# Gesture-controlled humanoid toy robot

**Who it is for**
- Children of six and up, who want a robot that obeys a wave of the hand and can be posed like a figure.
- It joins our range of remote-control toys and sells all year, 100,000 sets a year.

**What it does**
- Slides on driven wheels in its feet, at 0.2 m/s or more on hard, level floors at nominal voltage.
- Turns on the spot, and looks as if it steps.
- Follows a hand held before its chest, and our present infrared handset (940 nm, 38 kHz).
- Speaks, and lights its eyes.
- Head and arms are posed by hand and stay as they are left.

**Size and mass**
- Standing with its arms down: at most 290 mm high, 175 mm wide and 105 mm deep, to fit the range's box.
- At most 500 g.

**Power**
- One hour of play from a rechargeable 3.7 V supply.
- Charges from our 5 V lead: plug 2.5 mm outside, 0.7 mm pin, barrel 9 to 9.5 mm long.
- It must not drive off while on the lead. Its off switch must stop the drives whatever the software does.

**Rough play**
- EN 71-1 abuse loads: 0.34 N·m on neck, raised shoulder, elbow and hip; a 90 N pull on a hand along the arm; 110 N pressed down on the crown.
- A child's pull on a foot: 20 N fore or aft, 30 N sideways.

**Looks**
- White body, red trim, silver soles, with sharp edges between colours.

**Who makes it**
- We are a toy maker with our own toolroom, moulding, decorating and assembly lines. Regular suppliers do castings, pressings, turned and wire parts, rubber, textiles, electronics and packaging.

# The design

**Two motors, and legs that follow**

The brief asks for three movements on the floor: slide, turn on the spot and seem to step. One motor for both feet cannot drive straight and also turn on the spot without a clutch, so each foot gets its own. A third motor could swing the legs, but one of the same size is 20 × 15 × 25 mm, and the pelvis is 31 mm wide outside and must hold both hip bearings. I let the feet move the legs instead. A steel rod in a pivoted sleeve crosses the pelvis and enters a slot in each thigh, so when one foot drives forward the other leg goes back. Moulded stops end the swing at ±12°. With 56.5 mm from hip to knee, each foot moves 56.5 × sin 12° = 11.7 mm either way, a step of 23 mm between the feet.

A leg without a knee would tilt its foot by the same 12°. Over the 50 mm from drive axle to toe roller, that lifts one end by 10 mm, and at one end of the stride the wheels lose the floor. So the thigh and a link inside it, on pins 11 mm behind hip and knee, form a parallelogram, which keeps the sole level.

**The drive in the calf**

A size 130 motor lying across the foot needs 34 mm with its shaft, and two wheels add 9 mm. The sole is about 42 mm wide there, so the motor stands upright in the calf, shaft down. An 8-tooth pinion turns a 24-tooth crown gear; stages of 10:26, 10:26 and 10:24 follow, 48.7 to 1 in all. At 10,500 rpm the 22 mm wheels turn at 216 rpm, which is 0.25 m/s.

The motor's rated 0.7 mN·m gives 0.0007 × 48.7 × 0.65 = 0.022 N·m at the axle, or 2 N of thrust per foot. Both motors together could push with 4 N, against a robot that weighs 4.9 N at the brief's limit and rests partly on its toe rollers, so the tyres would slip first. That is ample on a level floor, so speed sets the ratio.

A child will also shove the robot while pressing it down. If the tyres slip at 20 N on one foot, the axle gear sees 0.22 N·m, or 37 N at its 6 mm pitch radius. I make it 4 mm wide, with rounded roots, and estimate 50 MPa in the teeth. Acetal yields near 65, so one such shove passes on that estimate and I leave out a slip clutch; repeated shoves are to be tested. Gears and case are acetal, and the axle runs straight in the case walls.

**A pull on a foot ends at the hip**

The worst load on the hip is the 30 N sideways. At the sole's widest line, 140 mm below the hip, it makes 4.2 N·m. The acetal hip shaft has a shank 6 mm wide and 7.6 mm high, which keys the thigh. Alone, and even if it were solid, it would see 4,200 / 58 mm³ = 72 MPa, too much for acetal. Both shafts therefore turn on one hardened steel pin, 4 × 50 mm. Even if the pin took the whole moment it would see 670 MPa, which a hardened dowel stands, since it yields above 1,000.

Fore and aft, 20 N at one sole with the other leg held puts 20 × 56.5 / 15.3 = 74 N on the rod. Over the 12.5 mm beyond its sleeve that bends the 2.5 mm rod with 600 MPa, so it is bolt steel, 23MnB4. It must be hardened to class 10.9, which yields at 940 MPa; the model doesn't specify that yet. The same pull tries to turn the foot about the knee and loads the link with about 170 N. The link is a deep acetal I-section on 3 mm steel pins. The knee bears the counterforce. A plain boss 6.4 mm thick at its root would just reach the yield of ABS, 42 MPa, on the inner side at 20 N aft. So a 1.4 mm rib runs upright through each knee boss, from the barrel's wall to the screw below. It is 13.6 mm high at the root and raises the section modulus there from 25 to 51 mm³, which halves the stress to 21 MPa.

The pelvis hangs in the belt by two ears, 17.6 mm wide and 3.6 mm thick, with grooves for the belt's floor. That needs no visible screws, and closing the torso traps it.

**Arms that stay where they are left**

An arm weighs some 34 g with its centre about 48 mm out, so holding it level takes 16 mN·m. Bare plastic on plastic would hold at first, but its grip depends on wear and moulding scatter. I squeeze a rubber ring at each friction joint: 1.5 mm cord into 1.15 mm at shoulder lift and elbow, 1 mm cord into 0.8 mm at upper-arm twist, wrist and neck. I expect 50 to 100 mN·m from the thicker rings. The swing of the whole arm clicks instead, on a 13-tooth wheel behind an acetal strip. The strip rests 0.23 mm bent, which gives 2 N and 0.4 % strain. Each tooth lifts it another 0.4 mm, so the strain peaks at 0.4 × 0.63 / 0.23 = 1.1 %. An arm must be lifted 20° before it can swing past the head.

Stops are moulded. At the neck, 0.34 N·m on a stop 8 mm from the axis is 43 N, which bends the lug with about 13 MPa.

**Shells, colours and seams**

At 100,000 sets a year every shell is injection moulded. Blow-moulded limbs would save seams but could not carry the bosses, bearings and stops inside. So each section of a limb is two halves, parted on the seam through its joints; torso, head, shoulder caps and pelvis split front and rear. Walls are 2 mm in torso and legs, 1.8 mm in the head and 1.6 mm in the arms. Skins have 1.5° of draft, ribs 0.7°, and openings where the mould shuts on itself 3.5°. One moulding of the hand's back with its fingers serves both sides.

The shells are ABS, except forearms, shoulder caps and crown panels, which are polycarbonate. For a lasting load I hold each plastic to half its yield: 21 MPa for ABS, 31 for polycarbonate. In ABS, forearm and cap might bear only 64 N of the 90 N pull on a hand; in polycarbonate they bear 64 × 31 / 21 = 94 N. The crown panel gains likewise, from 107 to 158 N. Polycarbonate cracks round a tight screw, so its screw holes are 0.1 mm wider. The wrong cement or rubber crazes it, so both are to be tested on it.

Red trim could be sprayed, but masks blur edges on curved shells. Separate red panels on pegs, with 0.1 mm for cement, give the edge in the tool. The soles are separate pieces already, so they are sprayed silver whole.

**Senses, supply and wires**

Two infrared emitters flank one 38 kHz receiver, which also hears the handset. Each sits in its own well of a black shroud that runs out through the chest, so stray light inside the body stays off the receiver. A 600 mAh lithium pouch cell at 0.6 A lasts just one hour when new.

The chest button presses a self-locking switch that works the power transistor, so the software has no say. A plug in the charging socket holds the motor bridge asleep. The socket's mouth lies 1.6 mm behind the belly's face and is 8 mm deep, which takes the 9.5 mm barrel.

Each motor's lead runs up through knee and thigh and lies in an open groove of the hip shaft. Its plug, 5.8 × 4.4 mm, passes the thigh's hole for the shank, so the lead comes ready made. The plugs differ in size or pins, except the two motors', which could be swapped by mistake and reverse the steering. That is still open: one of them needs a plug of its own.

**Closing it up**

Gearboxes come first, then each leg is closed round its gearbox and link. The legs are screwed to the hip shafts while the pelvis is open, their leads are laid in, and the pelvis is closed. Pelvis, arms and head are laid into the torso front, the cell is plugged in on looped wires, and five screws close the back. The same five reach the cell for service. There are 46 tapping screws in two lengths.

**Against the brief**

- Size: met, 260 × 156 × 91 mm against 290 × 175 × 105.
- Mass: met on my estimate of 425 g against 500.
- Speed: met by calculation, 0.25 m/s at nominal voltage against 0.2.
- Turning and stepping: provided for; the timing of the steps is to be tested.
- Hand and handset control: to be tested.
- Speech and eyes: provided for, with a 28 mm speaker and a board behind the eyes; to be tested.
- Holding a pose: to be tested; the rings' torque is an estimate. The detent strip needs an endurance test, since its strain reaches 1.1 % or more at every click.
- One hour: to be tested; the sum leaves no margin. As the cell ages it will fall short at 0.6 A, so the current must come down or the cell must grow.
- Charging lead: met in the layout. Lockout and off switch: provided for in the circuit, to be tested.
- 0.34 N·m on the joints: to be tested.
- 90 N on a hand: to be tested. I estimate at least 94 N for forearm and shoulder cap in polycarbonate, which leaves little margin: their 1.6 mm walls may have to be thickened. The ABS hand and upper arm bear the same pull and must be worked out before release.
- 110 N on the crown: to be tested. On the same basis a plain knee boss or a crown panel of ABS could limit it to 107 N. The rib brings the boss to 107 × 51 / 25 = 218 N, and polycarbonate the panel to 158 N. The test must show what gives way next.
- Pull on a foot: to be tested. I estimate 37 MPa in the pelvis ears, where ABS yields at 42, and 21 MPa at the root of the inner knee boss. The ears keep only 2.4 mm behind their grooves and should be thickened there.
- Colours: met as made, but paint on soles will scuff. That remains to be solved, with a hard clear coat or silver-coloured ABS.
- Volume: moulds, wire parts and bought parts suit 100,000 sets a year, but the output isn't shown; cavities, cycle times and assembly time are to be worked out.

The soles clear the floor by only 1.4 mm. That suits hard floors and rules out rugs.

design.py (build123d, millimetres) builds the pieces and their assembly, and ends with product, the parts list, where each made piece names the folder of its shop programs. Its other words: bodies: what moves as one, the first standing still; joins: how the copies of a body hold; joints: a tree, each at 0 in the pose drawn; stops: copies that meet at the end of a range; loops: pins that close a linkage; couples: gears, screws, belts and cables; followers: pushed along until they touch; rolls: how it runs on the floor; cables: drawn only; order: each copy with the way it comes from, and how far; show: about six seconds of the product at work; along: threaded on before the wire is fixed; bends: pressed aside as the other moves; yearly: how many are made in a year; spec: the ratings, loads, sizes and flows of such a product; drives: what moves each axis. Part 1 of 4:

FILE: design.py
"""Gesture-controlled humanoid toy robot. It faces +y, its right hand is at +x, and it slides on driven wheels in its feet."""
import math
from bisect import bisect
from collections import namedtuple
from functools import cache
from itertools import accumulate

from build123d import *


Skin = namedtuple("Skin", "axes rows edge crest", defaults=[(0, 0), None])
# axes: a skin's length, its width, and the way its mould opens; the seam lies at 0 on the third.
# rows: (along, width from, width to, depth on the minus side, on the plus side, fullness: 2 is an ellipse). edge: radius at each end.
# crest: where across its width the skin is deepest, if not in the middle, and its fullness before that place.
FRONT = OUTER = RIGHT = 1
REAR = INNER = LEFT = -1


def rect(a0, a1, b0, b1, *radius):
    return [(a0, b0, *radius), (a1, b0, *radius), (a1, b1, *radius), (a0, b1, *radius)]


def both(corners):
    """A symmetric outline from its right half."""
    return [*corners, *((-a, *rest) for a, *rest in reversed(corners) if a)]


def pair(a, *rest):
    return [(a, *rest), (-a, *rest)]


def polar(start, length, angle):
    return start[0] + length * math.cos(math.radians(angle)), start[1] + length * math.sin(math.radians(angle))


# ================================================================ sizes
# ---- mouldings in general
DRAFT, RIB_DRAFT, CORE_TAPER = 1.5, 0.7, 0.01  # skins; bosses, ribs and recesses; pins, on the radius
SHUT_DRAFT = 3.5  # edges along which the halves of a mould shut
GATE_FLAT = 0.4  # on a flange that lies in a pocket
WALL, ARM_WALL = 2, 1.6
INSIDE_R = 0.6  # where thin walls meet
FAR = 34  # beyond every skin
TRIM, CEMENT = 1.1, 0.1  # a trim panel, and the cement under it
PEG_D, PEG_L = 2, 1.6  # pegs of the trim panels
SCREW_D, SCREW_HEAD = 2.3, 4.4
PILOT_D, CLEAR_D, RECESS_D = 1.8, 2.5, 4.7
PC_PILOT_D = 1.9  # polycarbonate cracks round a tighter screw
BOSS_D, SLEEVE_D, SPIGOT_D = 5, 7, 4.2  # a boss in one half enters a sleeve in the other
SPIGOT, SEAT, PILOT_MAX = 1, 2.6, 20  # from the joint face: the spigot's tip, the screw's head, the deepest pilot
TIGHT, SLIP, PLAY = 0.06, 0.06, 0.2  # on the diameter: pressed on a knurl, cemented, turning
RING_CORD, RING_GAP = 1, 0.8  # a rubber ring, squeezed along the axis, gives friction to neck, upper arms and wrists
ARM_CORD, ARM_GAP = 1.5, 1.15  # thicker ones hold shoulder and elbow against three times the arm's weight

# ---- skeleton
HIP_Z, HEAD_Z = 146, 236.5
SHOULDER_X, SHOULDER_Z, SHOULDER_RISE, ARM_SWING = 42.5, 206, 16, 7
THIGH_X, SHIN_X, LINK_X = 30.5, 32.5, 27.3  # the seams of thigh and lower leg, and the plane of the link between them
KNEE = (1.5, 89.5)
LINK_OFFSET = (-11, -3)  # from hip and knee to the link's pins: a parallelogram
HIP_RANGE, NECK_RANGE, LIFT_RANGE, ELBOW_RANGE = 12, 30, 90, 90

# ---- head, from the middle between the ears
HEAD_WALL = 1.8
HEAD_HALF = ((0, -22, 21.3, -21, 18, 2.1), (8, -21, 19.8, -19.5, 17.5, 2.15), (14, -18.5, 17.3, -17.5, 16, 2.15), (19, -15, 14, -14.5, 13.5, 2.1),
             (23, -12.6, 12.4, -12.5, 12.2, 2), (26.5, -11.8, 11.8, -11.8, 11.8, 2))
HEAD = Skin("xzy", (*((-x, *rest) for x, *rest in HEAD_HALF[:0:-1]), *HEAD_HALF), (1, 1))
HEAD_SCREWS = pair(18.8, 0)
CROWN = {REAR: both([(7.5, -4.3, 4), (13.5, 6, 15), (16.3, 14, 8), (16.3, 28)]), FRONT: both([(0, 2.3, 20), (11.5, 3.8, 4), (16.3, 11, 6), (16.3, 28)])}
CREST, CREST_H = both([(3, 17.3, 1.5), (4, 28)]), 1
CROWN_PEGS = pair(6, 9)
CHEVRONS = [((3, -8.6), (8, -8.6), (12.3, -4.5)), ((4.3, -11.5), (9.7, -11.5), (13.3, -7.9)), ((5.4, -14.3), (10.8, -14.3), (13.8, -11.3))]
GROOVE_W, GROOVE_DEEP = 1.2, 0.5
EYES, EYE_SEAT, MOUTH, MOUTH_D = pair(10.2, -3), 13.1, (0, -13.5), 2
EAR_D, EAR_FLANGE_D, EAR_X, EAR_WALL_X = 18.4, 20.2, 23.2, 20.8
EAR_SEAM = (0.5, 2.7)  # the head's seam runs on over the ear: its width and floor
LENS_D, LENS_FLANGE_D, LENS_L = 7.2, 8.1, 3.6
EYE_BOARD, EYE_BOARD_Y, EYE_SCREWS = rect(-14, 14, -11.5, 5.5, 3), 9, [(0, 2), (0, -8)]
NECK_D, NECK_BORE, NECK_FLANGE_D = 11, 6.6, 15
NECK_TOP, NECK_COLLAR_Z, NECK_END = -22.5, -25.3, -29.2
NECK_FLANGE_Z = NECK_COLLAR_Z - RING_GAP
NECK_LUG_W, NECK_LUG_R = 4.5, 10.5

# ---- torso, from the middle of the hip axis
CHEST = Skin("zxy", ((15, -26.8, 26.8, -19.5, 22.5, 2.3), (23, -30.5, 30.5, -20.5, 25.3, 2.3), (34, -34, 34, -21.6, 27.5, 2.5), (42, -34.3, 34.3, -22, 27.8, 2.7),
                     (53, -31.2, 31.2, -21.5, 26.5, 2.9), (63, -28.4, 28.4, -18.5, 21.3, 3.1), (69, -25, 25, -13, 13.5, 3.1), (72, -18, 18, -5.5, 5.5, 2.7)))
BELT = Skin("zxy", ((-18, -27, 27, -13, 18, 2.3), (-7, -27.5, 27.5, -15.8, 20.5, 2.3), (5, -28, 28, -18.3, 22.2, 2.3), (23, -28, 28, -18.6, 22.4, 2.3)))
BELT_STEP, BELT_LOW = 1.7, 6.3
BELT_TOP = both([(0, 7.6, 60), (17, 9, 30), (29.5, 14), (29.5, -20)])
FLAPS = {REAR: [(9, -6.3, 0.5), (15.3, 3.3, 0.5)], FRONT: [(6, -10.5, 4), (10.5, -6, 4), (11, 3.3, 0.5)]}
TROUGH, TROUGH_SLOPE = both([(9.5, 68, 2), (19.5, 75)]), 6  # the neck stands in it
BACK_PAD = (both([(8.4, 16), (8.4, 32.5)]), -21.5, both([(13, 15.7), (11.5, 33.5)]), -17.3)
BELLY_PAD = (both([(4.5, 15.5, 2), (7, 26)]), 25.6, both([(6.5, 12.5, 3), (10.5, 27)]), 19.5)
TORSO_SCREWS = [*pair(22, 66), *pair(29, 37.5), (0, 5.3)]
SPEAKER_Z, SPEAKER_Y, SLOTS, SLOT_W = 42, -18, [(47.6, 14.6), (42, 20.4), (36.2, 14.6)], 2.6
BAND = both([(0, 27, 40), (9, 27.3, 20), (17.5, 29, 8), (26.5, 23.5, 2), (31, 33.5, 2), (20, 44.5, 8), (11, 40.5, 20), (0, 39.2, 30)])
BAND_PEGS = [*pair(18.5, 39.5), *pair(24.5, 31.5)]
BAND_END = [(26.9, 23.4), (31.4, 33.5), (26.5, 38.8), (38, 38.8), (38, 23.4)]  # the band's relief runs on to the seam
WINDOW_RIM = (9, 0.5)  # across and high
WINDOWS = [((-10, 34), 23.9), ((0, 34), 24.4), ((10, 34), 23.9)]  # place, and depth of the seat
BUTTON_Z, BUTTON_D, BUTTON_SEAT = 50.5, 10, 22.4
BUTTON_GAP, SWITCH_TRAVEL = 0.3, 1.6  # the gap keeps the mouldings' scatter from holding the switch down
SOCKET_Z, SOCKET_HOLE = 20.8, 3.6
BOARD_T = 1.2
MAIN_BOARD, MAIN_BOARD_Y, MAIN_SCREWS = rect(-17.5, 17.5, 13, 59, 2), 10, [(-13.5, 50.5), (13.5, 50.5), (-13.5, 20.8), (13.5, 20.8)]
SENSOR_BOARD = both([(24.5, 27.5, 3), (24.5, 40.2, 2), (17, 40.2, 1.5), (14.5, 44, 1.5)])
SENSOR_BOARD_Y, SENSOR_SCREWS = 16.5, pair(19, 34)
SHROUD_W, SHROUD_NOSE, SHROUD_SEAT = 12, 10, 23.4  # a black well for each emitter and the receiver, from the board out through the chest
SEAL_W, SEAL_T, SEAL_GAP, EMITTER_ROOM, RECEIVER_ROOM = 11, 1.5, 1, 5.6, (6, 8.4)  # black foam shuts the wells against the board
TRAY_Y, TRAY_T, TRAY_SCREWS, CELL_Z = -11.6, 1.3, pair(19.8, 34), 37.4
SHOULDER_RIB = (21.4, 23)  # inward from the lift axis
STRIP_T, STRIP_W, STRIP_TONGUE, STRIP_GAP = 1, 4.4, 3, 0.15  # its tongue fits the upper ledge only
STRIP_LEDGES, STRIP_TAIL = (-12.7, 6.3), 1.5  # from the swing axis; it lies on both in the front half
STRIP_PRELOAD, BUMP_R = 0.35, 0.85  # the play of the shoulder's bearings takes 0.12 of it; free to tilt on its ledges, it rests at 0.4 % strain
FLOOR_Z, FLOOR_X = (7.2, 9.6), 14.4  # the belt's floor, which holds the pelvis by its ears

# ---- pelvis, from the middle of the hip axis
PELVIS = Skin("zxy", ((-21, -8.5, 8.5, -4.5, 6.5, 2.4), (-18, -13.3, 13.3, -9.5, 12, 2.7), (-11, -15.6, 15.6, -13.8, 17.5, 3.4), (0, -15.6, 15.6, -16, 19.5, 4.2),
                      (14, -15.6, 15.6, -16, 19.5, 4.2)))
PELVIS_TOP, PELVIS_EAR_Y, PELVIS_PEGS = 3, 8.8, pair(7.6, -10.3)
EAR_PAD_X, EAR_PAD_Z = 12, -3  # the inner face of each ear, which runs on down past the hip's bore
PELVIS_SCREW = (0, -6)  # behind the belt's front flap
HIP_D, HIP_FLANGE_D, HIP_HUB_D = 9.6, 12, 6.6  # the hip shaft
HIP_SHANK, HIP_GROOVE = (6, 7.6), 2.4  # its shank, wide and high: a motor's plug passes the thigh's hole for it
HIP_PIN, HIP_END_X = (4, 50), 4.5  # both shafts turn on one steel pin, which reaches into the thighs and keeps the legs from splaying
HIP_FLANGE_X, HIP_WALL_X, HIP_SHOULDER_X = 10.5, 13.3, 16.3
HIP_LUG_W, HIP_LUG_R = 6, 9
ROCKER_Z, ROD_D, ROD_L, ROCKER_D, PIVOT_D, ROCKER_REACH = -15.3, 2.5, 39, 5.6, 3, 17.5
STUB_ROOT_D, STUB_D, LINK_EYE_D, LINK_EYE_W = 5.4, 4.9, 7, 5.8
LINK_PIN_D, LINK_ROD_L, LINK_ROD_LEAD, LINK_PIN_L = 3, 60, 0.4, 18  # steel: one pin through both stubs, and one in each calf
LINK_GRIP = (10.5, 17)  # from the middle: each stub's bore grips a knurl of the upper pin
LINK_T, LINK_WEB = 4.2, 1.8  # an I-section, which bows round the thigh's hem
LINK_BAR = [(-12.3, -4.6), (-9.3, -9.5, 10), (-9, -25, 30), (-6.3, -45, 20), (-6.3, -49.9, 5), (-11.4, -57.4), (-7.4, -61.4), (2.2, -52.4, 6), (4, -42, 20), (2.6, -21, 30),
            (-2.2, -8.5, 10), (-8.8, -1.2)]
LINK_POCKET = [(-7.1, -10.5, 0.8), (-7.1, -25, 28), (-4.3, -45, 20), (-4.3, -50.4, 4), (-6.2, -54, 0.6), (-4.7, -56, 0.6), (0.4, -51.6, 4), (2.2, -42, 18), (0.8, -21.4, 28),
               (-3.4, -10.5, 0.8)]

# ---- arm, from the lift axis: x along the swing axis, z up the arm
CAP = Skin("xzy", ((-12, -13.5, 12.8, -13, 13, 2.5), (-5, -14.8, 14.3, -14.3, 15, 2.5), (3, -14.5, 14.5, -14.3, 15.5, 2.5), (9, -12.5, 13.7, -12.5, 14.3, 2.4),
                   (13, -9, 11, -9.5, 11.5, 2.3), (15, -4, 6, -5.5, 7, 2)), (1.5, 0))
SHOULDER_PANEL, SHOULDER_PEGS = [(-6.5, -5.3, 5), (6, -5.3, 4), (6.6, 18), (-8.3, 18)], [(-4.3, 7), (2.3, 7)]
SHOULDER_FRAME = (1.5, 0.9)  # the raised border round the panel: wide and high
SWING_D, SWING_FLANGE_D, SWING_SQUARE, SWING_BORE = 10, 13.4, 9.2, 3.2  # the cap's stub
SWING_FLANGE, SWING_END = (14.9, 16.4), 22.6
SWING_ROOT, DRUM_SWEEP = 9.3, 10.6  # the wall is thicker under the stub, but for the radius that the arm sweeps
DETENT_D, DETENT_TEETH, DETENT_DEEP, DETENT_W, DETENT_HUB_D = 14.4, 13, 0.4, 4.6, 11.4
DRUM_Y, DRUM_NECK, LIFT_PIN_D = 5, (-4.5, 7), 7
DRUM, DRUM_D, DRUM_EDGE = (1.3, -0.3), 20.4, 1.5
DRUM_HUB_D, DRUM_WALL = 11, 1.8
ARM_TOP = -15.6
UPPER_ARM = Skin("zyx", ((-29, -11.3, 11.5, -9.5, 10.5, 3), (ARM_TOP, -11.3, 11.5, -9.5, 10.5, 3)), (0, 1.2))
UPPER_ARM_SCREW, UPPER_ARM_PEG = (7, -22.5), (-8, -22)
TWIST_D, TWIST_FLANGE_D, TWIST_FLANGE_T = 7, 10, 1.4  # the drum's stub, on which the upper arm turns about its length
TWIST_FLANGE_Z = ARM_TOP - ARM_WALL - RING_GAP
ELBOW, ELBOW_LUG_R, ELBOW_LUG_X, ELBOW_DISC_R, ELBOW_PIN_D = (2.5, -32.7), 7, 5.6, 7.5, 7
FOREARM = Skin("zyx", ((-68, -9.7, 9.7, -9, 9.4, 2.2), (-59, -10.8, 10.8, -9.8, 10.5, 2.3), (-42, -11.5, 11.5, -9.8, 11, 2.5), (-23.5, -11.3, 11.3, -9.5, 10.5, 2.8)))
ELBOW_HEM = [(-20, -27.6), (-8, -27.6), (ELBOW[0], -25.1)]  # between upper arm and forearm
ELBOW_FACE = {INNER: 10.6, OUTER: 11.6}
BLISTER = Skin("zyx", ((-58.5, 0, 2, -9, 9.6, 2), (-56, -3, 5, -9, 11.5, 2), (-51.5, -4, 6, -9, 12.4, 2), (-47, -3, 5, -9, 11.8, 2), (-44.5, 0, 2, -9, 10, 2)))
WRIST_RING = Skin("zyx", ((-67.9, -11.1, 11.1, -10.4, 10.8, 2.2), (-64, -12.6, 12.6, -11.8, 12.3, 2.2), (-59.8, -12.2, 12.2, -11.3, 11.9, 2.25)))
WRIST_SEAT = FOREARM._replace(rows=((-70, -9.45, 9.45, -8.85, 9.15, 2.2), *FOREARM.rows))  # the forearm, run on past the ring
WRIST_SCREW, WRIST_PEGS, WRIST_D, WRIST_FLANGE_D, WRIST_FLANGE = (0, -60.3), pair(5.5, -62), 7, 10.4, (-65.55, -64.2)
HAND_TOP = -68.05
WRIST_TURN = 10
HAND_W, HAND_FACET, HAND_CORNER = 24.6, 2.2, 1.5  # across the knuckles; the facet at each edge of back and palm, and its radius
HAND_BACK = [(HAND_TOP + 1, 10, 10.9), (-77, 11.6, 12.7), (-87, 11.6, 12.8)]  # level, height at the facets, height at the ridge
HAND_SIDE = [(0, HAND_TOP), (-5.6, HAND_TOP - 0.2, 1), (-6.2, -75.2, 2.5), (0.8, -78.6, 2), (4.6, -85), (9.4, -85.6), (15, -85.2), (15, HAND_TOP - 0.4)]  # heel, hollow of the palm, knuckles
HAND_SCREW, PALM_X = (0, -72.7), -6.2
FINGER_W, DIGIT_BEVEL = 5.1, (0.6, 0.9)  # the bevel, wide and deep, leaves a groove between two fingers
FINGER_BACK = [(10.4, -83), (10.1, -90.3, 7), (6.2, -95.6, 0.6), (3.1, -96, 0.3), (0.9, -98.4, 0.8), (-11.4, -99.9, 1.7)]  # two segments, with a step at the joint
FINGER = [*FINGER_BACK, (-11.3, -96.1, 1.7), (-2.7, -94.3, 0.3), (-1.1, -92.9, 1.5), (3.4, -92, 1.5), (5.8, -88.5, 3), (6.1, -83)]
THUMB_W, THUMB_Y = 6.8, 8.1
THUMB_PAD = [(1.8, -78), (-2.8, -81.2, 1.5), (-2.4, -84.4, 3), (1.2, -88.7, 1.8), (-2.2, -91.4, 1.8)]  # two segments likewise
THUMB = [*THUMB_PAD, (-7.6, -86.2, 4), (-7.9, -82.6, 0.3), (-9.3, -81.8, 0.5), (-9, -75.8, 4), (-5.4, -72, 1), (1.8, -71.5)]
KNUCKLE, THUMB_KNUCKLE, STUD_D, STUD_H = (0.3, -95.2), (-5.8, -79.5), 3.4, 1.5
HAND_CORE = {OUTER: (6.2, 7, -76.5, -70, 8.6), INNER: (6.7, 6.2, -74.8, -69.9, 4.3)}  # place, width, from, to, floor
KNUCKLE_CORE, THUMB_CORE = (3.2, -83.6, -78.8, 10), (2.4, -86.5, -79.6, 5.6)  # knuckles and thumb are cored from inside the grip

# ---- thigh, from the hip axis on its seam
THIGH = Skin("zyx", ((-62, -6.5, 23.5, -13.3, 14.3, 3), (-47, -9.7, 23, -13.8, 15.5, 3), (-32, -12.5, 21, -14, 14, 2.8), (-18, -13.5, 17.5, -14, 11.5, 2.8),
                     (-6, -12, 13.5, -13.7, 9, 2.8), (2, -8.5, 8.5, -13.2, 6.5, 2.8), (5.6, -3, 3, -11.8, 3.6, 2.6)))
THIGH_KNEE = (KNEE[0], KNEE[1] - HIP_Z)
KNEE_R, KNEE_LUG_X, KNEE_PIN_D, KNEE_PIN_L = 11.5, (23, 39), 4, {INNER: 2.1, OUTER: 3.2}
THIGH_HEM = [(-20, -47.2), (0, -46.5), (8, -57.9), (30, -54), (30, 12), (-20, 12)]
KNEE_LUG = [(-2, -40), (-3, -61, 4), (18.5, -61, 3), (18.5, -40)]
THIGH_SCREW = (11, -15)
THIGH_PEG = (15, -47.5)
POD = Skin("zyx", ((-35, -1.5, 11.5, -9, 16.7, 2.5), (-28, -4.3, 11.9, -9, 16.7, 2.4), (-20, -6.7, 11.9, -9, 16, 2.4), (-10, -8.6, 11.2, -9, 14.4, 2.4), (-4, -7.6, 8.6, -9, 12.7, 2.8),
                   (1, -6.8, 6.8, -9, 11.1, 3.6), (6, -6.8, 6.8, -9, 9.2, 3.6)))  # the red pod on the thigh: a round head about the hip screw, and a long tapering body
POD_EDGE = [(-5.2, 3.6, 4.5), (-5.2, -3, 1.5), (-6.3, -5.2, 3), (-5, -18, 40), (1.2, -33, 2), (8.2, -33, 2), (9.8, -16, 40), (7.2, -4.8, 3), (5.2, -3, 1.5), (5.2, 3.6, 4.5)]
POD_RECESS, POD_RECESS_FLOOR = [(5.3, -5.4, 0.3), (4.4, -16, 40), (6.7, -30.5, 0.3), (7.4, -30.5, 0.3), (8.7, -16, 35), (6.2, -5.4, 0.3)], 1.1  # along its front flank
POD_WALL, POD_ROOM = 1.5, [(-4.4, -5, 1), (-3.4, -18, 30), (2, -31, 0.8), (5.3, -31, 0.8), (3.1, -16, 40), (3.9, -5, 1)]
POD_PEGS, POD_VENTS, VENT_L = [(0, -8), (2, -24.5)], [(1.2 + 0.15 * k, -11.5 - 2.1 * k) for k in range(4)], 3.8

# ---- lower leg, from the floor under its seam
CALF = Skin("zyx", ((23, -26.5, 11, -13, 12.5, 2.4), (37, -29.5, 14, -16.5, 15.5, 2.3), (47, -30, 17, -18.5, 17.3, 2.3), (57, -29, 19.5, -19, 17, 2.2),
                    (67, -24.5, 21.5, -18, 15.5, 2.3), (77, -16, 23, -17, 14, 2.6), (85.8, -11.5, 24, -16.2, 13.4, 3)), (0, 0.8))
FOOT = Skin("yzx", ((-43, -3, 9.4, -7.2, 7.8, 2.8), (-41, -3, 19.6, -10.2, 11.2, 2.8), (-38, -3, 28.1, -16.3, 17.8, 2.9), (-33, -3, 30.2, -18.5, 20.4, 2.9), (-20, -3, 34.5, -18.4, 20.1, 2.9),
                    (0, -3, 33.5, -19, 20.7, 2.6), (16, -3, 34.9, -19.8, 21.8, 2.6), (30, -3, 30.6, -22.4, 24.8, 2.4), (38.5, -3, 22.8, -17.6, 19.3, 2.4), (43, -3, 11, -5.6, 6.1, 2.4)),
            crest=(3, 2.5))  # the white upper: what lies under the joint with the sole is cut away
KNEE_BLOCK = Skin("zyx", ((69, -17.3, 0, -12.6, 9.6, 7), (81, -16.8, 0, -12.6, 9.6, 7), (92.5, -14.8, 0, -12.6, 9.6, 7)), (0, 1))
ANKLE_CUFF = Skin("zyx", ((25, -32, 17.5, -12, 12, 4), (35, -31.2, 17, -11, 11, 4), (39.8, -29.3, 14, -9, 9, 3.5)))
KNEE_FACE, ANKLE, ANKLE_FACE = {INNER: 18.3, OUTER: 15.4}, (-17.7, 31), {INNER: 21.1, OUTER: 21.7}
KNEE_STUD = (-9.5, 82)
CALF_SCREWS = [(0, 81), (-22.8, 59), (9.9, 43.5)]
CALF_PANEL = [(-15, 73.5, 1), (-19, 69.3, 1), (-15.5, 62, 8), (-17, 52.5, 3), (-24.5, 48.3, 1), (-24.5, 45.3, 1), (-11, 47.3, 10), (1.5, 36.3, 1), (2.8, 39.5, 1),
              (-0.8, 56, 30), (-8.5, 69, 15)]
CALF_PANEL_PEGS, CALF_PLINTH = [(-12.5, 67), (-14, 50), (-3, 47)], 0.6
CALF_PANEL_T, CALF_FRAME, CALF_VENTS = 1.6, 1.3, [((-10, 53), (-3.5, 48.5)), ((-10.3, 50.3), (-2.5, 44.8))]
CALF_TIP_R = 1.6  # the panel's lower tip is rounder than its frame, which leaves room for its gate
SOLE_PLAN = [(0, -45), (9, -44.1), (16.4, -41.7), (20.4, -36.8), (21.7, -28), (20.6, -16), (20.4, -5), (22.4, 9), (24.5, 22), (23.8, 33), (18, 41.2), (9, 44.8), (0, 46)]  # at the crease
SOLE_WIDTH = {INNER: 0.96, OUTER: 1.04}  # of that plan, on each side of the seam
SOLE_Z, CREASE_Z, SOLE_CHAMFER = 1.4, 6.2, 2.8  # the underside; the crease, where the sole is widest; the bevel under it
SOLE_FLARE, RIM_BEVEL_H, RIM_BEVEL_W = 11.5, 2.2, (1.4, 2.6)  # the walls lean in from the crease; the bevel along their top: high, and wide at heel and toe
SOLE_EDGE = [(-50, -12), (-50, 20.7), (-36, 18.7, 25), (-23.6, 15.6, 9), (-20.4, 4.2, 2.5), (5.5, 4.2, 2.5), (8.5, 13, 12), (16.5, 20.6, 10), (29, 20, 20), (38, 17.5, 20), (55, 17), (55, -12)]
SOLE_SILL = rect(-36, 12, 0, 5.8)  # beside the wheels' window the sole is solid up to the joint
SOLE_SCREWS, SOLE_PILOT = [(-37.2, 10.5), (38.5, 10.5)], 14
ROLLER, ROLLER_D, ROLLER_W, ROLLER_PIN = (28, 6), 12, 12, (2, 20)

# ---- foot drive, from the floor under the lower leg's seam
MODULE, SHIFT, BACKLASH, ROOT_R = 0.5, 0.3, 0.12, 0.19  # a pair's backlash comes off its pinion, whose teeth are the stronger
MOTOR_TEETH, CROWN_TEETH, PINION_TEETH, STEP_TEETH, AXLE_TEETH = 8, 24, 10, 26, 24
WHEEL_D, HUB_D, WHEEL_W, WHEEL_FLANGE, WHEEL_X, TREAD_RIBS = 22, 17, 4.4, 0.9, 10.5, 30
AXLE, AXLE_L = (-22, WHEEL_D / 2), 2 * (WHEEL_X + WHEEL_W)
AXLE_D, AXLE_END_D = 2.5, 2  # the knurled ends pass the bearings freely
GEAR_LINE = (16, 46, 80)  # from the axle up to the crown gear
LOW_GEAR = polar(AXLE, MODULE * (AXLE_TEETH + PINION_TEETH) / 2, GEAR_LINE[0])
HIGH_GEAR = polar(LOW_GEAR, MODULE * (STEP_TEETH + PINION_TEETH) / 2, GEAR_LINE[1])
CROWN_GEAR = polar(HIGH_GEAR, MODULE * (STEP_TEETH + PINION_TEETH) / 2, GEAR_LINE[2])
GEAR_PIN, GEAR_PIN_X, GEAR_GAP = (1.5, 18), -8.6, 0.6
GEAR_W, PINION_W, AXLE_GEAR_W = 2, 4.5, 4  # the last pair bears a shove that makes the tyres slip
CROWN_X = -3.9  # each gear's face toward -x
HIGH_X = -1.1
LOW_X = HIGH_X + GEAR_W + GEAR_GAP
AXLE_GEAR_X = LOW_X + GEAR_W + GEAR_GAP
MOTOR_D, MOTOR_FLATS, MOTOR_L, MOTOR_SHAFT, MOTOR_SHAFT_L, MOTOR_BOSS = 20.1, 15.1, 25, 2, 9, 6.1  # size 130
MOTOR_Y, MOTOR_Z, MOTOR_PINION_L = CROWN_GEAR[0], CROWN_GEAR[1] + 13.6, 4
CASE_X, BARREL_X, CASE_WALL = 10.2, 9, 1.3  # acetal, greased: the axle runs straight in its walls
CASE = [(-30.2, 2.8, 8), (-21, 2.8, 5), (-12, 4.3, 5), (3.6, 4.8, 4), (3.6, 38, 3), (-17, 38, 3), (-30.2, 21, 8)]
CASE_SCREWS, CASE_PEG_D = [(-21.3, 25.3), (-0.2, 8.6)], 3
CASE_PEGS = [((MOTOR_Y, 56), BARREL_X), ((-4, 15.5), CASE_X)]  # place, and the face that it stands on
CASE_FIT, CASE_SLOT = 0.12, 0.4  # the lower peg locates the gearbox; the upper one has so much way each side in a slot toward it
LOW_RATIO = -AXLE_TEETH / PINION_TEETH
STEP_RATIO = -STEP_TEETH / PINION_TEETH
CROWN_RATIO = CROWN_TEETH / MOTOR_TEETH
REDUCTION = abs(LOW_RATIO * STEP_RATIO**2 * CROWN_RATIO)

# ---- bought electrics
MOTOR_RPM, MOTOR_RATED, MOTOR_PEAK, GEAR_YIELD = 10500, 0.0007, 0.00095, 0.65  # N m, at best efficiency and at the current limit of 0.6 A
MOTOR_TAB, MOTOR_TAB_L = 6.6, 3
SPEAKER_D, SPEAKER_H, SPEAKER_RIM, SPEAKER_GASKET, SPEAKER_TRAY, SPEAKER_FLOOR, SPEAKER_CUP = 28, 5, 2, 0.6, 2.6, 22, 13.5
SPEAKER_SQUEEZE = 0.3  # the foam gasket is so much thicker until the tray clamps it
SPEAKER_TAG = (SPEAKER_FLOOR + SPEAKER_CUP) / 4
CELL_T, CELL_W, CELL_L, GUARD_L, TAPE_T = 5, 30, 43, 4.5, 1
SWITCH_W, SWITCH_BODY_H, SWITCH_H, PLUNGER_D, SWITCH_LEGS = 5.8, 5.2, 9, 3, (7.2, 4)  # push on, push off
SOCKET_D, SOCKET_L, SOCKET_BORE, SOCKET_PIN = 5.6, 14, 2.7, 0.7  # for a 2.5 x 0.7 plug with a barrel of 9 to 9.5
SOCKET_SEAT = MAIN_BOARD_Y + SOCKET_L + 0.3  # the floor of the seat round its mouth
Series = namedtuple("Series", "name pitch ends depth header plug")  # ends: the header's width beyond its outer pins; the heights of header and mated plug
PH, ZH, PICO = Series("JST PH", 2, 3.9, 4.5, 6, 8), Series("JST ZH", 1.5, 3, 3.5, 4.5, 5.6), Series("Molex PicoBlade", 1.25, 3, 3.2, 4.2, 5.7)
PLUG_PITCH, WIRE_D = PH.pitch, 0.8
HEADERS = {"right motor": ((8.2, 15.8), 0, PH), "left motor": ((-8.2, 15.8), 0, PH), "eyes": ((0, 56.3), 0, ZH), "speaker": ((-14, SPEAKER_Z), 90, PICO)}  # place, turn, series: only the two motors' plugs are alike
CELL_HEADER, CELL_WIRES = (0, 15.8), 3
SENSOR_HEADER, SENSOR_WIRES, SENSOR_PAD_X = (14, 34), 5, 23
EYE_PAD_Z, EYE_CLIP_Y, EYE_CLIP_Z, WIRE_SLEEVE_L = -3, 1.9, -15.8, 3

# ================================================================ shapes that the mouldings are built from
def contour(skin, inset):
    """The skin's rows, closely set on curves that never overshoot them, and moved inward by inset."""
    rows = skin.rows
    steps = [math.hypot(b[0] - a[0], max(abs(q - p) for p, q in zip(a[1:5], b[1:5]))) for a, b in zip(rows, rows[1:])]
    rates = [[(q - p) / h for p, q in zip(a, b)] for a, b, h in zip(rows, rows[1:], steps)]
    inner = [[2 * p * q / (p + q) if p * q > 0 else 0 for p, q in zip(a, b)] for a, b in zip(rates, rates[1:])]
    slopes = [rates[0], *inner, rates[-1]]
    fine = []
    for k, h in enumerate(steps):
        count = math.ceil(h * 8)
        for t in (i / count for i in range(count + (k == len(steps) - 1))):
            weights = (1 + 2 * t) * (1 - t) ** 2, t * (1 - t) ** 2 * h, t * t * (3 - 2 * t), t * t * (t - 1) * h
            fine.append([sum(w * v for w, v in zip(weights, values)) for values in zip(rows[k], slopes[k], rows[k + 1], slopes[k + 1])])
    first, last, inward = rows[0][0], rows[-1][0], (0, 1, -1, 1, -1, 0)
    for row in fine:
        for radius, left in zip(skin.edge, (row[0] - first, last - row[0])):
            if left < 0.94 * radius:
                drop = radius - math.sqrt(radius**2 - (0.94 * radius - left) ** 2)
                row[:] = [v + way * drop for v, way in zip(row, inward)]
    if not inset:
        return fine
    places, moved, count = [row[0] for row in fine], [], math.ceil((last - first) * 6)
    margin = inset if inset > 0 else 0.9 * inset
    for u in (first + margin + (last - first - 2 * margin) * i / count for i in range(count + 1)):
        near = fine[bisect(places, u - abs(inset)):bisect(places, u + abs(inset))] or [fine[min(bisect(places, u), len(fine) - 1)]]
        reach = [math.copysign(math.sqrt(max(inset**2 - (row[0] - u) ** 2, 0)), inset) for row in near]
        pick = max if inset > 0 else min
        row = [u, *(inward[i] * pick(inward[i] * r[i] + d for r, d in zip(near, reach)) for i in range(1, 5)), near[len(near) // 2][5]]
        if min(row[2] - row[1], -2 * row[3], 2 * row[4]) > 1.5:
            moved.append(row)
    return moved


@cache
def body(skin, side, inset=0.0, past=0.0):
    """The half of a skin on one side of its seam (side is 1 or -1), moved inward by inset and reaching past the seam. It leans in by the draft."""
    fine = contour(skin, inset)
    run = [0, *accumulate(math.hypot(b[0] - a[0], 1.2 * max(abs(q - p) for p, q in zip(a[1:5], b[1:5]))) for a, b in zip(fine, fine[1:]))]
    count, slope = min(max(round(run[-1] / 2.6), 14), 32), math.tan(math.radians(DRAFT))
    point = lambda *uvw: Vector(*(uvw[skin.axes.index(axis)] for axis in "xyz"))
    arcs = []
    for k in range(count + 1):
        i = min(bisect(run, run[-1] * k / count), len(run) - 1)
        t = (run[-1] * k / count - run[i - 1]) / (run[i] - run[i - 1])
        u, v0, v1, w0, w1, full = (p + (q - p) * t for p, q in zip(fine[i - 1], fine[i]))
        high = (w1 if side > 0 else -w0) + past
        crest, before = (min(max(skin.crest[0], v0 + 0.2 * (v1 - v0)), (v0 + v1) / 2), skin.crest[1]) if skin.crest else ((v0 + v1) / 2, full)
        tilt = slope * (max(1 - 4 * k / count, 0) - max(4 * k / count - 3, 0))
        lean, arc = min(slope * high, 0.1 * (v1 - v0)), []
        for j in range(201):
            half, power = (v1 - crest, 2 / full) if j < 100 else (v0 - crest, 2 / before)
            rise, out = math.sin(min(j, 200 - j) * math.pi / 200) ** power, math.sin(abs(j - 100) * math.pi / 200) ** power
            arc.append(point(u + tilt * high * rise, crest + (half - math.copysign(lean, half) * rise) * out, side * (high * rise - past)))
        along = [0, *accumulate((b - a).length for a, b in zip(arc, arc[1:]))]
        spots = [(bisect(along, s := along[-1] * j / 12) - 1, s) for j in range(1, 12)]
        points = [arc[0], *(arc[j] + (arc[j + 1] - arc[j]) * ((s - along[j]) / (along[j + 1] - along[j])) for j, s in spots), arc[-1]]
        ways = [point(way * tilt * high, -lean, way * side * high).normalized() * (along[-1] / 12) for way in (1, -1)]
        arcs.append(Wire([Edge.make_spline(points, ways, parameters=list(range(13)), scale=False)]))
    cover = Shell.make_loft(arcs).face()
    edges = sorted(cover.edges(), key=lambda e: abs((e @ 0.5).dot(point(0, 0, 1)) + side * past))
    chords = [Edge.make_line(e @ 0, e @ 1) for e in edges[2:]]
    flats = [Face(Wire(edges[:2] + chords)), *(Face(Wire([e, chord])) for e, chord in zip(edges[2:], chords))]
    return Solid(Shell([cover, *flats]))


def across(axis, level):
    """The sketch plane square to an axis: its places are (y, z), (x, z) or (x, y)."""
    return {"x": Plane.YZ, "y": Plane.XZ, "z": Plane.XY}[axis].offset(-level if axis == "y" else level)


def way(axis, sign=1):
    return Vector(*(math.copysign(1, sign) * (name == axis) for name in "xyz"))


def post(axis, at, diameter, start, end, draft=RIB_DRAFT):
    """A round boss or hole along an axis, of that diameter at start; it widens toward end by the draft."""
    base, length = Plane(across(axis, start).from_local_coords(at), z_dir=way(axis, end - start)), abs(end - start)
    if not draft:
        return Solid.make_cylinder(diameter / 2, length, base)
    return Solid.make_cone(diameter / 2, diameter / 2 + length * math.tan(math.radians(draft)), length, base)


def outline(corners, grow=0.0):
    """A closed wire through corners (a, b) or (a, b, radius), moved outward by grow."""
    points = [Vector(*c[:2]) for c in corners]
    turn = math.copysign(1, sum(a.cross(b).Z for a, b in zip(points, points[1:] + points[:1])))
    runs = []
    for k, corner in enumerate(corners):
        before, after = (points[k] - points[k - 1]).normalized(), (points[(k + 1) % len(points)] - points[k]).normalized()
        bend = math.atan2(before.cross(after).Z, before.dot(after))
        tip = points[k] + (before + after).cross(Vector(0, 0, turn)) * (grow / (1 + math.cos(bend)))
        if len(corner) == 2:
            runs.append([tip])
        else:
            radius = max(corner[2] + grow * turn * math.copysign(1, bend), 0.2)
            leg, dip = radius * math.tan(abs(bend) / 2), radius / math.cos(bend / 2) - radius
            runs.append([tip - before * leg, tip + (after - before).normalized() * dip, tip + after * leg])
    edges = []
    for run, following in zip(runs, runs[1:] + runs[:1]):
        if len(run) == 3:
            edges.append(Edge.make_three_point_arc(*run))
        edges.append(Edge.make_line(run[-1], following[0]))
    return Wire(edges)


def taper(axis, first, start, second, end):
    return Solid.make_loft([across(axis, start) * outline(first), across(axis, end) * outline(second)], ruled=True)


def prism(axis, corners, start, end, draft=RIB_DRAFT, grow=0.0):
    """A rib, pad or pocket along an axis, with that outline at start; it widens toward end by the draft."""
    if not draft:
        return Solid.extrude(across(axis, start) * Face(outline(corners, grow)), way(axis) * (end - start))
    wider = grow + abs(end - start) * math.tan(math.radians(draft))
    return Solid.make_loft([across(axis, start) * outline(corners, grow), across(axis, end) * outline(corners, wider)], ruled=True)


def rounded(solid, toward, radius):
    """A pad or pocket with a fillet round its face that lies farthest that way."""
    return solid.fillet(radius, solid.faces().sort_by(Axis((0, 0, 0), toward))[-1].edges())


def slot(start, end, width):
    """The corners of a slot with round ends about two places."""
    angle, half = math.degrees(math.atan2(end[1] - start[1], end[0] - start[0])), width / math.sqrt(2)
    return [(*polar(at, half, angle + turn), 0.45 * width) for at, turn in ((start, 135), (start, 225), (end, -45), (end, 45))]


def turned(axis, profile, at=(0, 0), side=None):
    """A body of revolution along an axis through corners (radius, level); with side, only its half that lies that way."""
    centre = across(axis, 0).from_local_coords(at)
    out = side.cross(way(axis)) if side else across(axis, 0).x_dir
    face = Face(Wire.make_polygon([centre + out * radius + way(axis) * level for radius, level in profile]))
    return Solid.revolve(face, 180 if side else 360, Axis(centre, way(axis)))


def sided(profile, side):
    return [(radius, side * level) for radius, level in profile]


def depth(skin, side, at, inset=0.0):
    """How far from the seam a skin lies over a place."""
    axis = skin.axes[2]
    hits = body(skin, side, inset).find_intersection_points(Axis(across(axis, 0).from_local_coords(at), way(axis)))
    return max(point.dot(way(axis, side)) for point, normal in hits)


def room(skin, side, wall=WALL):
    return body(skin, side, wall, 0.3)


def column(axis, at, side, diameter, face=-0.5):
    """A boss that stands in a half shell, from face to the wall."""
    return post(axis, at, diameter, side * face, side * FAR)


def rib(axis, corners, side, face=-0.5, grow=0.0):
    return prism(axis, corners, side * face, side * FAR, grow=grow)


def cutter(axis, corners, side, grow=0.0, reach=FAR):
    """An outline that narrows away from the seam."""
    return prism(axis, corners, -side * 0.6, side * reach, -RIB_DRAFT, grow)


def notch(axis, corners, side, grow, reach):
    """An opening in a shell: it has that outline where it ends, and widens toward the seam."""
    return prism(axis, corners, side * (reach + grow), -side * 0.6, SHUT_DRAFT, grow - 0.1)


def spigot(axis, at, side, face=0.0):
    r = SPIGOT_D / 2
    return turned(axis, sided([(0, face + 0.5), (r, face + 0.5), (r, face - SPIGOT + 0.3), (r - 0.2, face - SPIGOT), (0, face - SPIGOT)], side), at)


def pilot(axis, at, side, floor, tip=-SPIGOT, bore=PILOT_D):
    """The hole that a screw cuts into, with its lead-in, cored down toward the wall."""
    r, deep = bore / 2 + 0.03, min(floor - tip, PILOT_MAX)
    return turned(axis, sided([(0, tip - 0.2), (r + 0.3, tip - 0.2), (r, tip + 0.3), (r - deep * CORE_TAPER, tip + deep), (0, tip + deep)], side), at)


def counterbore(axis, at, side, face=0.0, seat=SEAT):
    """Through a sleeve: the socket for the spigot, the screw's hole, and the recess for its head."""
    r, flare = SPIGOT_D / 2 + 0.08, FAR * math.tan(math.radians(RIB_DRAFT))
    levels = [(0, -0.2), (r + 0.3, -0.2), (r, 0.3), (r, SPIGOT), (CLEAR_D / 2, SPIGOT), (CLEAR_D / 2, seat), (RECESS_D / 2, seat), (RECESS_D / 2 + flare, FAR), (0, FAR)]
    return turned(axis, [(radius, side * (level + face)) for radius, level in levels], at)


def peg(axis, at, diameter, start, end):
    """A pin with a lead-in at its end."""
    lead = math.copysign(0.3, end - start)
    return turned(axis, [(0, start), (diameter / 2, start), (diameter / 2, end - lead), (diameter / 2 - 0.3, end), (0, end)], at)


def socket(axis, at, diameter, mouth, floor, drafted=False):
    """A blind hole with a lead-in at its mouth; a deep one narrows toward its floor."""
    lead, narrower = math.copysign(0.3, floor - mouth), drafted * abs(floor - mouth) * CORE_TAPER
    return turned(axis, [(0, mouth - lead), (diameter / 2 + 0.4, mouth - lead), (diameter / 2, mouth + lead), (diameter / 2 - narrower, floor), (0, floor)], at)


def peg_holes(skin, side, places):
    return [post(skin.axes[2], at, PEG_D + 0.1, side * (depth(skin, side, at) - 4), side * FAR, 0) for at in places]


def layer(skin, side, corners, top, under, grow=0.0):
    """What lies within an outline between two insets of a skin."""
    with BuildPart() as part:
        add(body(skin, side, top))
        add(cutter(skin.axes[2], corners, side, grow), mode=Mode.INTERSECT)
        add(body(skin, side, under), mode=Mode.SUBTRACT)
    return part.part


def trim_pegs(skin, side, places, base=0.0):
    levels = [depth(skin, side, at) for at in places]
    return [peg(skin.axes[2], at, PEG_D, side * (level + base + 0.8), side * (level - PEG_L)) for at, level in zip(places, levels)]


def mirrored(piece):
    with BuildPart() as part:
        add(piece)
        mirror(about=Plane.YZ, mode=Mode.REPLACE)
    return part.part


# ================================================================ head
def ear_pocket(end, grow=0.0):
    r, flange = EAR_D / 2 + 0.1 + grow, EAR_FLANGE_D / 2 + 0.15 + grow
    return turned("x", sided([(0, EAR_X - 0.55 - grow), (0.6, EAR_X - 0.55 - grow), (flange, EAR_X - 0.05 - grow), (flange, EAR_X + 1.3 + grow),
                              (r, EAR_X + 1.35 + grow), (r, 29), (0, 29)], end))


def head_half(side, bosses):
    """One half of the head with half of the hollow neck, and the pockets for the ears."""
    bore, neck, flange = NECK_BORE / 2, NECK_D / 2, NECK_FLANGE_D / 2
    with BuildPart() as hollow:
        add(room(HEAD, side, HEAD_WALL))
        add([rib("y", rect(end * EAR_WALL_X, end * 30, -20, 20), side) for end in (RIGHT, LEFT)], mode=Mode.SUBTRACT)
        add(bosses, mode=Mode.SUBTRACT)
    with BuildPart() as part:
        add(body(HEAD, side))
        add(turned("z", [(0, -19), (7, -19), (7, NECK_TOP + 0.1), (neck, NECK_TOP), (neck, NECK_FLANGE_Z), (flange, NECK_FLANGE_Z - 0.1), (flange, NECK_END + 0.35),
                         (0, NECK_END)], side=way("y", side)))
        add(hollow.part, mode=Mode.SUBTRACT)
        add([post("z", (0, 0), 2 * bore, NECK_END - 1, -18, 0), ear_pocket(RIGHT), ear_pocket(LEFT)], mode=Mode.SUBTRACT)
        add(peg_holes(HEAD, side, CROWN_PEGS), mode=Mode.SUBTRACT)
    return part.part


@cache
def make_head_rear():
    with BuildPart() as grooves:
        for inner, knee, outer in CHEVRONS:
            for end in (RIGHT, LEFT):
                a, b, c = ((end * x, z) for x, z in (inner, knee, outer))
                lift = GROOVE_W / 2
                add(prism("y", [(a[0], a[1] - lift), (b[0] + end * 0.4 * lift, b[1] - lift), (c[0] + end * 0.7 * lift, c[1] - 0.7 * lift),
                                (c[0] - end * 0.7 * lift, c[1] + 0.7 * lift), (b[0] - end * 0.4 * lift, b[1] + lift), (a[0], a[1] + lift)], -8, -24, 0))
        add(body(HEAD, REAR, GROOVE_DEEP), mode=Mode.SUBTRACT)
    with BuildPart() as part:
        add(head_half(REAR, [column("y", at, REAR, SLEEVE_D) for at in HEAD_SCREWS]))
        add(prism("y", rect(-NECK_LUG_W / 2, NECK_LUG_W / 2, NECK_END + 0.4, NECK_FLANGE_Z - 0.2), -NECK_LUG_R, -6))  # meets the neck's stops
        add([counterbore("y", at, REAR) for at in HEAD_SCREWS], mode=Mode.SUBTRACT)
        add(grooves.part, mode=Mode.SUBTRACT)
    return part.part

@cache
def make_head_front():
    bosses = [column("y", at, FRONT, BOSS_D) for at in HEAD_SCREWS] + [column("y", at, FRONT, BOSS_D, EYE_BOARD_Y) for at in EYE_SCREWS]
    bosses.append(rib("y", rect(-3.4, 3.4, EYE_CLIP_Z - 0.7, EYE_CLIP_Z + 0.7), FRONT, EYE_CLIP_Y - 0.9))
    half = WIRE_D / 2
    clips = [prism("z", [(x - half - 0.3, EYE_CLIP_Y - 1), (x - half, EYE_CLIP_Y - 0.4), (x - half, EYE_CLIP_Y + half), (x + half, EYE_CLIP_Y + half),
                         (x + half, EYE_CLIP_Y - 0.4), (x + half + 0.3, EYE_CLIP_Y - 1)],
                   EYE_CLIP_Z - 1, EYE_CLIP_Z + 1, 0) for x in (-PLUG_PITCH / 2, PLUG_PITCH / 2)]  # two notches that grip the eyes' wires
    with BuildPart() as part:
        add(head_half(FRONT, bosses + [column("y", at, FRONT, LENS_D + 3, EYE_SEAT) for at in EYES]))
        add([spigot("y", at, FRONT) for at in HEAD_SCREWS])
        add([pilot("y", at, FRONT, depth(HEAD, FRONT, at) - 2) for at in HEAD_SCREWS], mode=Mode.SUBTRACT)
        add([pilot("y", at, FRONT, depth(HEAD, FRONT, at) - 1.4, EYE_BOARD_Y) for at in EYE_SCREWS], mode=Mode.SUBTRACT)
        add([socket("y", at, LENS_D + SLIP, EYE_SEAT, FAR) for at in EYES], mode=Mode.SUBTRACT)
        add([post("y", MOUTH, MOUTH_D, 10, FAR), *clips], mode=Mode.SUBTRACT)
    return part.part


def crown(side):
    with BuildPart() as part:
        add(layer(HEAD, side, CROWN[side], -CEMENT - TRIM, -CEMENT))
        add(layer(HEAD, side, CREST, -CEMENT - TRIM - CREST_H, -CEMENT - TRIM / 2))
        add(trim_pegs(HEAD, side, CROWN_PEGS))
    return part.part


@cache
def make_crown_front():
    return crown(FRONT)


@cache
def make_crown_rear():
    return crown(REAR)


@cache
def make_ear_cap():
    r, flange = EAR_D / 2, EAR_FLANGE_D / 2
    with BuildPart() as part:
        with BuildSketch(Plane.XZ):
            with BuildLine():
                Polyline((r - 0.4, 2.8), (r, 2.4), (r, 1.2), (flange, 1.2), (flange, 0), (r - 1.3, 0), (r - 1.5, 1.6), (0, 2), (0, 3.3))
                TangentArc((0, 3.3), (r - 0.4, 2.8), tangent=(1, 0))
            make_face()
        revolve(axis=Axis.Z)
        split(bisect_by=Plane.YZ.offset(flange - GATE_FLAT), keep=Keep.BOTTOM)
        width, floor = EAR_SEAM
        add(prism("z", rect(-width / 2, width / 2, -r - 1, r + 1), floor, 4, 10), mode=Mode.SUBTRACT)
    return part.part


@cache
def make_lens():
    """Eye lens and sensor window: a hollow plug, cemented in from inside up to its flange."""
    r = LENS_D / 2
    with BuildPart() as part:
        with BuildSketch(Plane.XZ):
            with BuildLine():
                Polyline((r - 0.3, LENS_L), (r, LENS_L - 0.7), (r, 0), (LENS_FLANGE_D / 2, 0), (LENS_FLANGE_D / 2, -1.1), (r - 1.2, -1.1), (r - 1.35, LENS_L - 1),
                         (0, LENS_L - 0.8), (0, LENS_L + 0.5))
                TangentArc((0, LENS_L + 0.5), (r - 0.3, LENS_L), tangent=(1, 0))
            make_face()
        revolve(axis=Axis.Z)
        split(bisect_by=Plane.YZ.offset(LENS_FLANGE_D / 2 - GATE_FLAT), keep=Keep.BOTTOM)
    return part.part


def circuit_board(corners, holes):
    """A bare board, parts side up. Its x runs toward the robot's left, its y upward."""
    with BuildPart() as part:
        with BuildSketch():
            add(Face(outline([(-x, *rest) for x, *rest in corners])))
            with Locations([(-x, z) for x, z in holes]):
                Circle(CLEAR_D / 2, mode=Mode.SUBTRACT)
        extrude(amount=BOARD_T)
    return part.part


@cache
def make_eye_board():
    return circuit_board(EYE_BOARD, EYE_SCREWS)


# ================================================================ torso
def shoulder_frame(end):
    """In the torso: x along the swing axis, from the lift axis, outward on the right and inward on the left."""
    return Pos(end * SHOULDER_X, 0, SHOULDER_Z - HIP_Z) * Rot(0, -end * SHOULDER_RISE, 0)


def at_shoulder(end, inward0, inward1, z0, z1):
    """A rectangle that leans with the shoulder, as corners in the torso."""
    corners = [(shoulder_frame(end) * Pos(-end * d, 0, z)).position for d, z in rect(inward0, inward1, z0, z1)]
    return [(p.X, p.Z) for p in corners]


def shoulder_bore(end, grow=0.0):
    """The two bearings of the shoulder's stub, and the room for its flange."""
    r, flange, hub = SWING_D / 2 + 0.12 + grow, SWING_FLANGE_D / 2 + 0.3 + grow, DETENT_HUB_D / 2 + 0.12 + grow
    profile = [(0, 10), (r, 10), (r, SWING_FLANGE[0] - 0.25 - grow), (flange, SWING_FLANGE[0] - 0.15 - grow), (flange, 17), (hub, 19), (hub, 24), (0, 24)]
    return shoulder_frame(end) * turned("x", sided(profile, -end))


STRIP_AT = SWING_FLANGE[1] + 0.1 + DETENT_W / 2  # inward from the lift axis
STRIP_Y = DETENT_D / 2 + STRIP_GAP  # its face, before the swing axis
STRIP_ENDS = (STRIP_LEDGES[0] - STRIP_TAIL, STRIP_LEDGES[1] + STRIP_TAIL)


def belt_hem(side):
    return both([*FLAPS[side], (24, BELT_LOW), (30, BELT_LOW + 0.5), (40, 12), (40, 80)])


def torso_outside(side, inset=0.0):
    """Chest, waist, belt and flap, less the trough for the neck."""
    past = 0.3 * (inset > 0)
    with BuildPart() as part:
        add(body(BELT, side, BELT_STEP + 0.75 * inset, past))
        if not inset:
            with BuildPart() as belt:
                add(body(BELT, side))
                add(cutter("y", BELT_TOP, side), mode=Mode.INTERSECT)
            add(belt.part)
        add(body(CHEST, side, inset, past))
        if not inset:
            add(taper("y", *(BACK_PAD if side == REAR else BELLY_PAD)))
        add(prism("y", TROUGH, -side, side * FAR, TROUGH_SLOPE, inset - 0.1), mode=Mode.SUBTRACT)
    return part.part


def torso_half(side, bosses):
    with BuildPart() as hollow:
        add(torso_outside(side, WALL))
        ribs = []
        for end in (RIGHT, LEFT):
            ribs += [rib("y", at_shoulder(end, *SHOULDER_RIB, -9.5, 12), side),  # inner bearing of the shoulder
                     rib("y", rect(end * FLOOR_X, end * 30, *FLOOR_Z), side),
                     rib("y", rect(end * 12, end * 19, FLOOR_Z[0] - 0.1, FLOOR_Z[1] + 0.1), side, PELVIS_EAR_Y + 0.15)]
        collar = HEAD_Z - HIP_Z + NECK_COLLAR_Z
        ribs.append(rib("y", rect(0.3 - NECK_FLANGE_D / 2, NECK_FLANGE_D / 2 - 0.3, collar + 0.05, 68), side))  # the neck's bearing
        for feature in ribs + bosses:
            add(feature, mode=Mode.SUBTRACT)
    with BuildPart() as part:
        add(torso_outside(side))
        add(hollow.part, mode=Mode.SUBTRACT)
        add(cutter("y", belt_hem(side), side), mode=Mode.INTERSECT)
        add([post("z", (0, 0), NECK_D + PLAY, 63, 75, 0), shoulder_bore(RIGHT), shoulder_bore(LEFT)], mode=Mode.SUBTRACT)
    return part.part


NECK_STOP_X = NECK_LUG_R * math.sin(math.radians(NECK_RANGE)) + NECK_LUG_W / 2 * math.cos(math.radians(NECK_RANGE))


def speaker_slots(grow=0.0):
    return [prism("y", slot((-(length - SLOT_W) / 2, z), ((length - SLOT_W) / 2, z), SLOT_W), SPEAKER_Y - 0.5, -FAR, 2, grow) for z, length in SLOTS]


@cache
def make_torso_rear():
    r, y, relief = SPEAKER_D / 2 + 0.15, SPEAKER_Y, 0.5
    bosses = [column("y", at, REAR, SLEEVE_D) for at in TORSO_SCREWS] + [column("y", at, REAR, BOSS_D, -TRAY_Y) for at in TRAY_SCREWS]
    bosses += [rib("y", rect(end * (NECK_STOP_X + 0.05), end * (NECK_STOP_X + 2.4), HEAD_Z - HIP_Z + NECK_END, 68), REAR, 5) for end in (RIGHT, LEFT)]
    bosses += [turned("y", [(r - 2, y), (r - 1, y), (r - 0.7, y - relief), (r, y - relief), (r + 0.1, y + 2), (r + 0.4, y + 2.4), (r + 1.3, y + 2.4), (r + 1.5, -26), (r - 2.2, -26)], (0, SPEAKER_Z))]
    with BuildPart() as part:
        add(torso_half(REAR, bosses))
        inward = lambda p: -(shoulder_frame(RIGHT).inverse() * Pos(abs(p.X), 0, p.Z)).position.X
        on_ring = lambda p: r - 2.5 < math.hypot(p.X, p.Z - SPEAKER_Z) < r + 1.8 and -21 < p.Y < y + 1
        on_shoulder_rib = lambda p: SHOULDER_RIB[0] - 0.5 < inward(p) < SHOULDER_RIB[1] + 0.5 and p.Y < -12
        on_floor = lambda p: FLOOR_Z[0] - 0.5 < p.Z < FLOOR_Z[1] + 0.5
        for place in (on_ring, on_shoulder_rib, on_floor):  # where they meet the wall
            fillet([edge for edge in edges().filter_by(GeomType.BSPLINE) if edge.length > 15 and edge.center().Y < -5 and all(map(place, edge.positions([0, 0.3, 0.6, 1])))], INSIDE_R)
        fillet([edge for edge in edges().filter_by(GeomType.CIRCLE) if abs(edge.radius - r) < 0.01 and on_ring(edge @ 0)], relief)  # the corner of the speaker's seat
        add([counterbore("y", at, REAR) for at in TORSO_SCREWS], mode=Mode.SUBTRACT)
        add([pilot("y", at, REAR, depth(CHEST, REAR, at) - 1.4, -TRAY_Y) for at in TRAY_SCREWS], mode=Mode.SUBTRACT)
        add(speaker_slots(), mode=Mode.SUBTRACT)
        add(post("x", LINK_OFFSET, LINK_PIN_D + 0.7, -16, 16, 0), mode=Mode.SUBTRACT)  # the flap clears the links' pin
        add(post("x", (0, 0), HIP_PIN[0] + 0.3, -5, 5, 0), mode=Mode.SUBTRACT)  # and the belt screw's sleeve the hip pin
    return part.part


def round_windows(width):
    return slot(WINDOWS[0][0], WINDOWS[2][0], width)


def shroud_opening(grow=0.0):
    """Through the chest, behind the band."""
    return prism("y", round_windows(SHROUD_NOSE + SLIP), SHROUD_SEAT - 0.5, FAR, -RIB_DRAFT, grow + 0.01)


def socket_seat(grow=0.0):
    """In the belly's pad; it steadies the mouth of the charging socket."""
    return post("y", (0, SOCKET_Z), SOCKET_D + 0.6 + 2 * grow, SOCKET_SEAT + grow, 19)


def strip_ledges(end):
    """The ribs under the detent strip's ends, and the nests in them."""
    (low, high), (foot, tip), face = STRIP_LEDGES, STRIP_ENDS, STRIP_Y - 1.2
    ribs = [rib("y", at_shoulder(end, 11, SHOULDER_RIB[0] + 0.8, foot - 1.2, low), FRONT, face), rib("y", at_shoulder(end, 11, SHOULDER_RIB[0] + 0.8, high, tip + 1.2), FRONT, face)]
    nests = [prism("y", at_shoulder(end, STRIP_AT - width / 2, STRIP_AT + width / 2, z0, z1), STRIP_Y + STRIP_T, face - 0.5, 5, 0.08)
             for width, z0, z1 in ((STRIP_W, foot, low + 1), (STRIP_TONGUE, high - 1, tip))]
    return ribs, nests


@cache
def make_torso_front():
    (upper_x, upper_z), _, (lower_x, lower_z), _, belt_screw = TORSO_SCREWS
    bosses = [column("y", at, FRONT, BOSS_D) for at in TORSO_SCREWS]
    for end in (RIGHT, LEFT):  # ties to the wall
        bosses += [rib("y", rect(end * lower_x, end * 36, lower_z - 1.5, lower_z + 1.5), FRONT), rib("y", rect(end * (upper_x - 1.5), end * (upper_x + 1.5), upper_z, 73), FRONT)]
        bosses += strip_ledges(end)[0]
    bosses += [column("y", at, FRONT, BOSS_D, MAIN_BOARD_Y) for at in MAIN_SCREWS] + [column("y", at, FRONT, BOSS_D, SENSOR_BOARD_Y) for at in SENSOR_SCREWS]
    bosses += [rib("y", round_windows(SHROUD_W + 0.4), FRONT, SHROUD_SEAT), column("y", (0, BUTTON_Z), FRONT, BUTTON_D + 3.4, BUTTON_SEAT)]
    with BuildPart() as part:
        add(torso_half(FRONT, bosses))
        add([layer(CHEST, FRONT, [(end * x, z) for x, z in BAND_END], -TRIM, WALL / 2) for end in (RIGHT, LEFT)])
        add([nest for end in (RIGHT, LEFT) for nest in strip_ledges(end)[1]], mode=Mode.SUBTRACT)
        add([spigot("y", at, FRONT) for at in TORSO_SCREWS])
        add([pilot("y", at, FRONT, depth(BELT if at == belt_screw else CHEST, FRONT, at, WALL) - 1) for at in TORSO_SCREWS], mode=Mode.SUBTRACT)
        add([pilot("y", at, FRONT, depth(CHEST, FRONT, at) - 1.8, MAIN_BOARD_Y) for at in MAIN_SCREWS], mode=Mode.SUBTRACT)
        add([pilot("y", at, FRONT, depth(CHEST, FRONT, at, WALL) + 0.1, SENSOR_BOARD_Y) for at in SENSOR_SCREWS], mode=Mode.SUBTRACT)
        add(shroud_opening(), mode=Mode.SUBTRACT)
        add([post("y", (0, BUTTON_Z), BUTTON_D + 0.4, BUTTON_SEAT - 1, FAR), post("y", (0, SOCKET_Z), SOCKET_HOLE, 20, FAR)], mode=Mode.SUBTRACT)
        add(socket_seat(), mode=Mode.SUBTRACT)
        add(peg_holes(CHEST, FRONT, BAND_PEGS), mode=Mode.SUBTRACT)
    return part.part
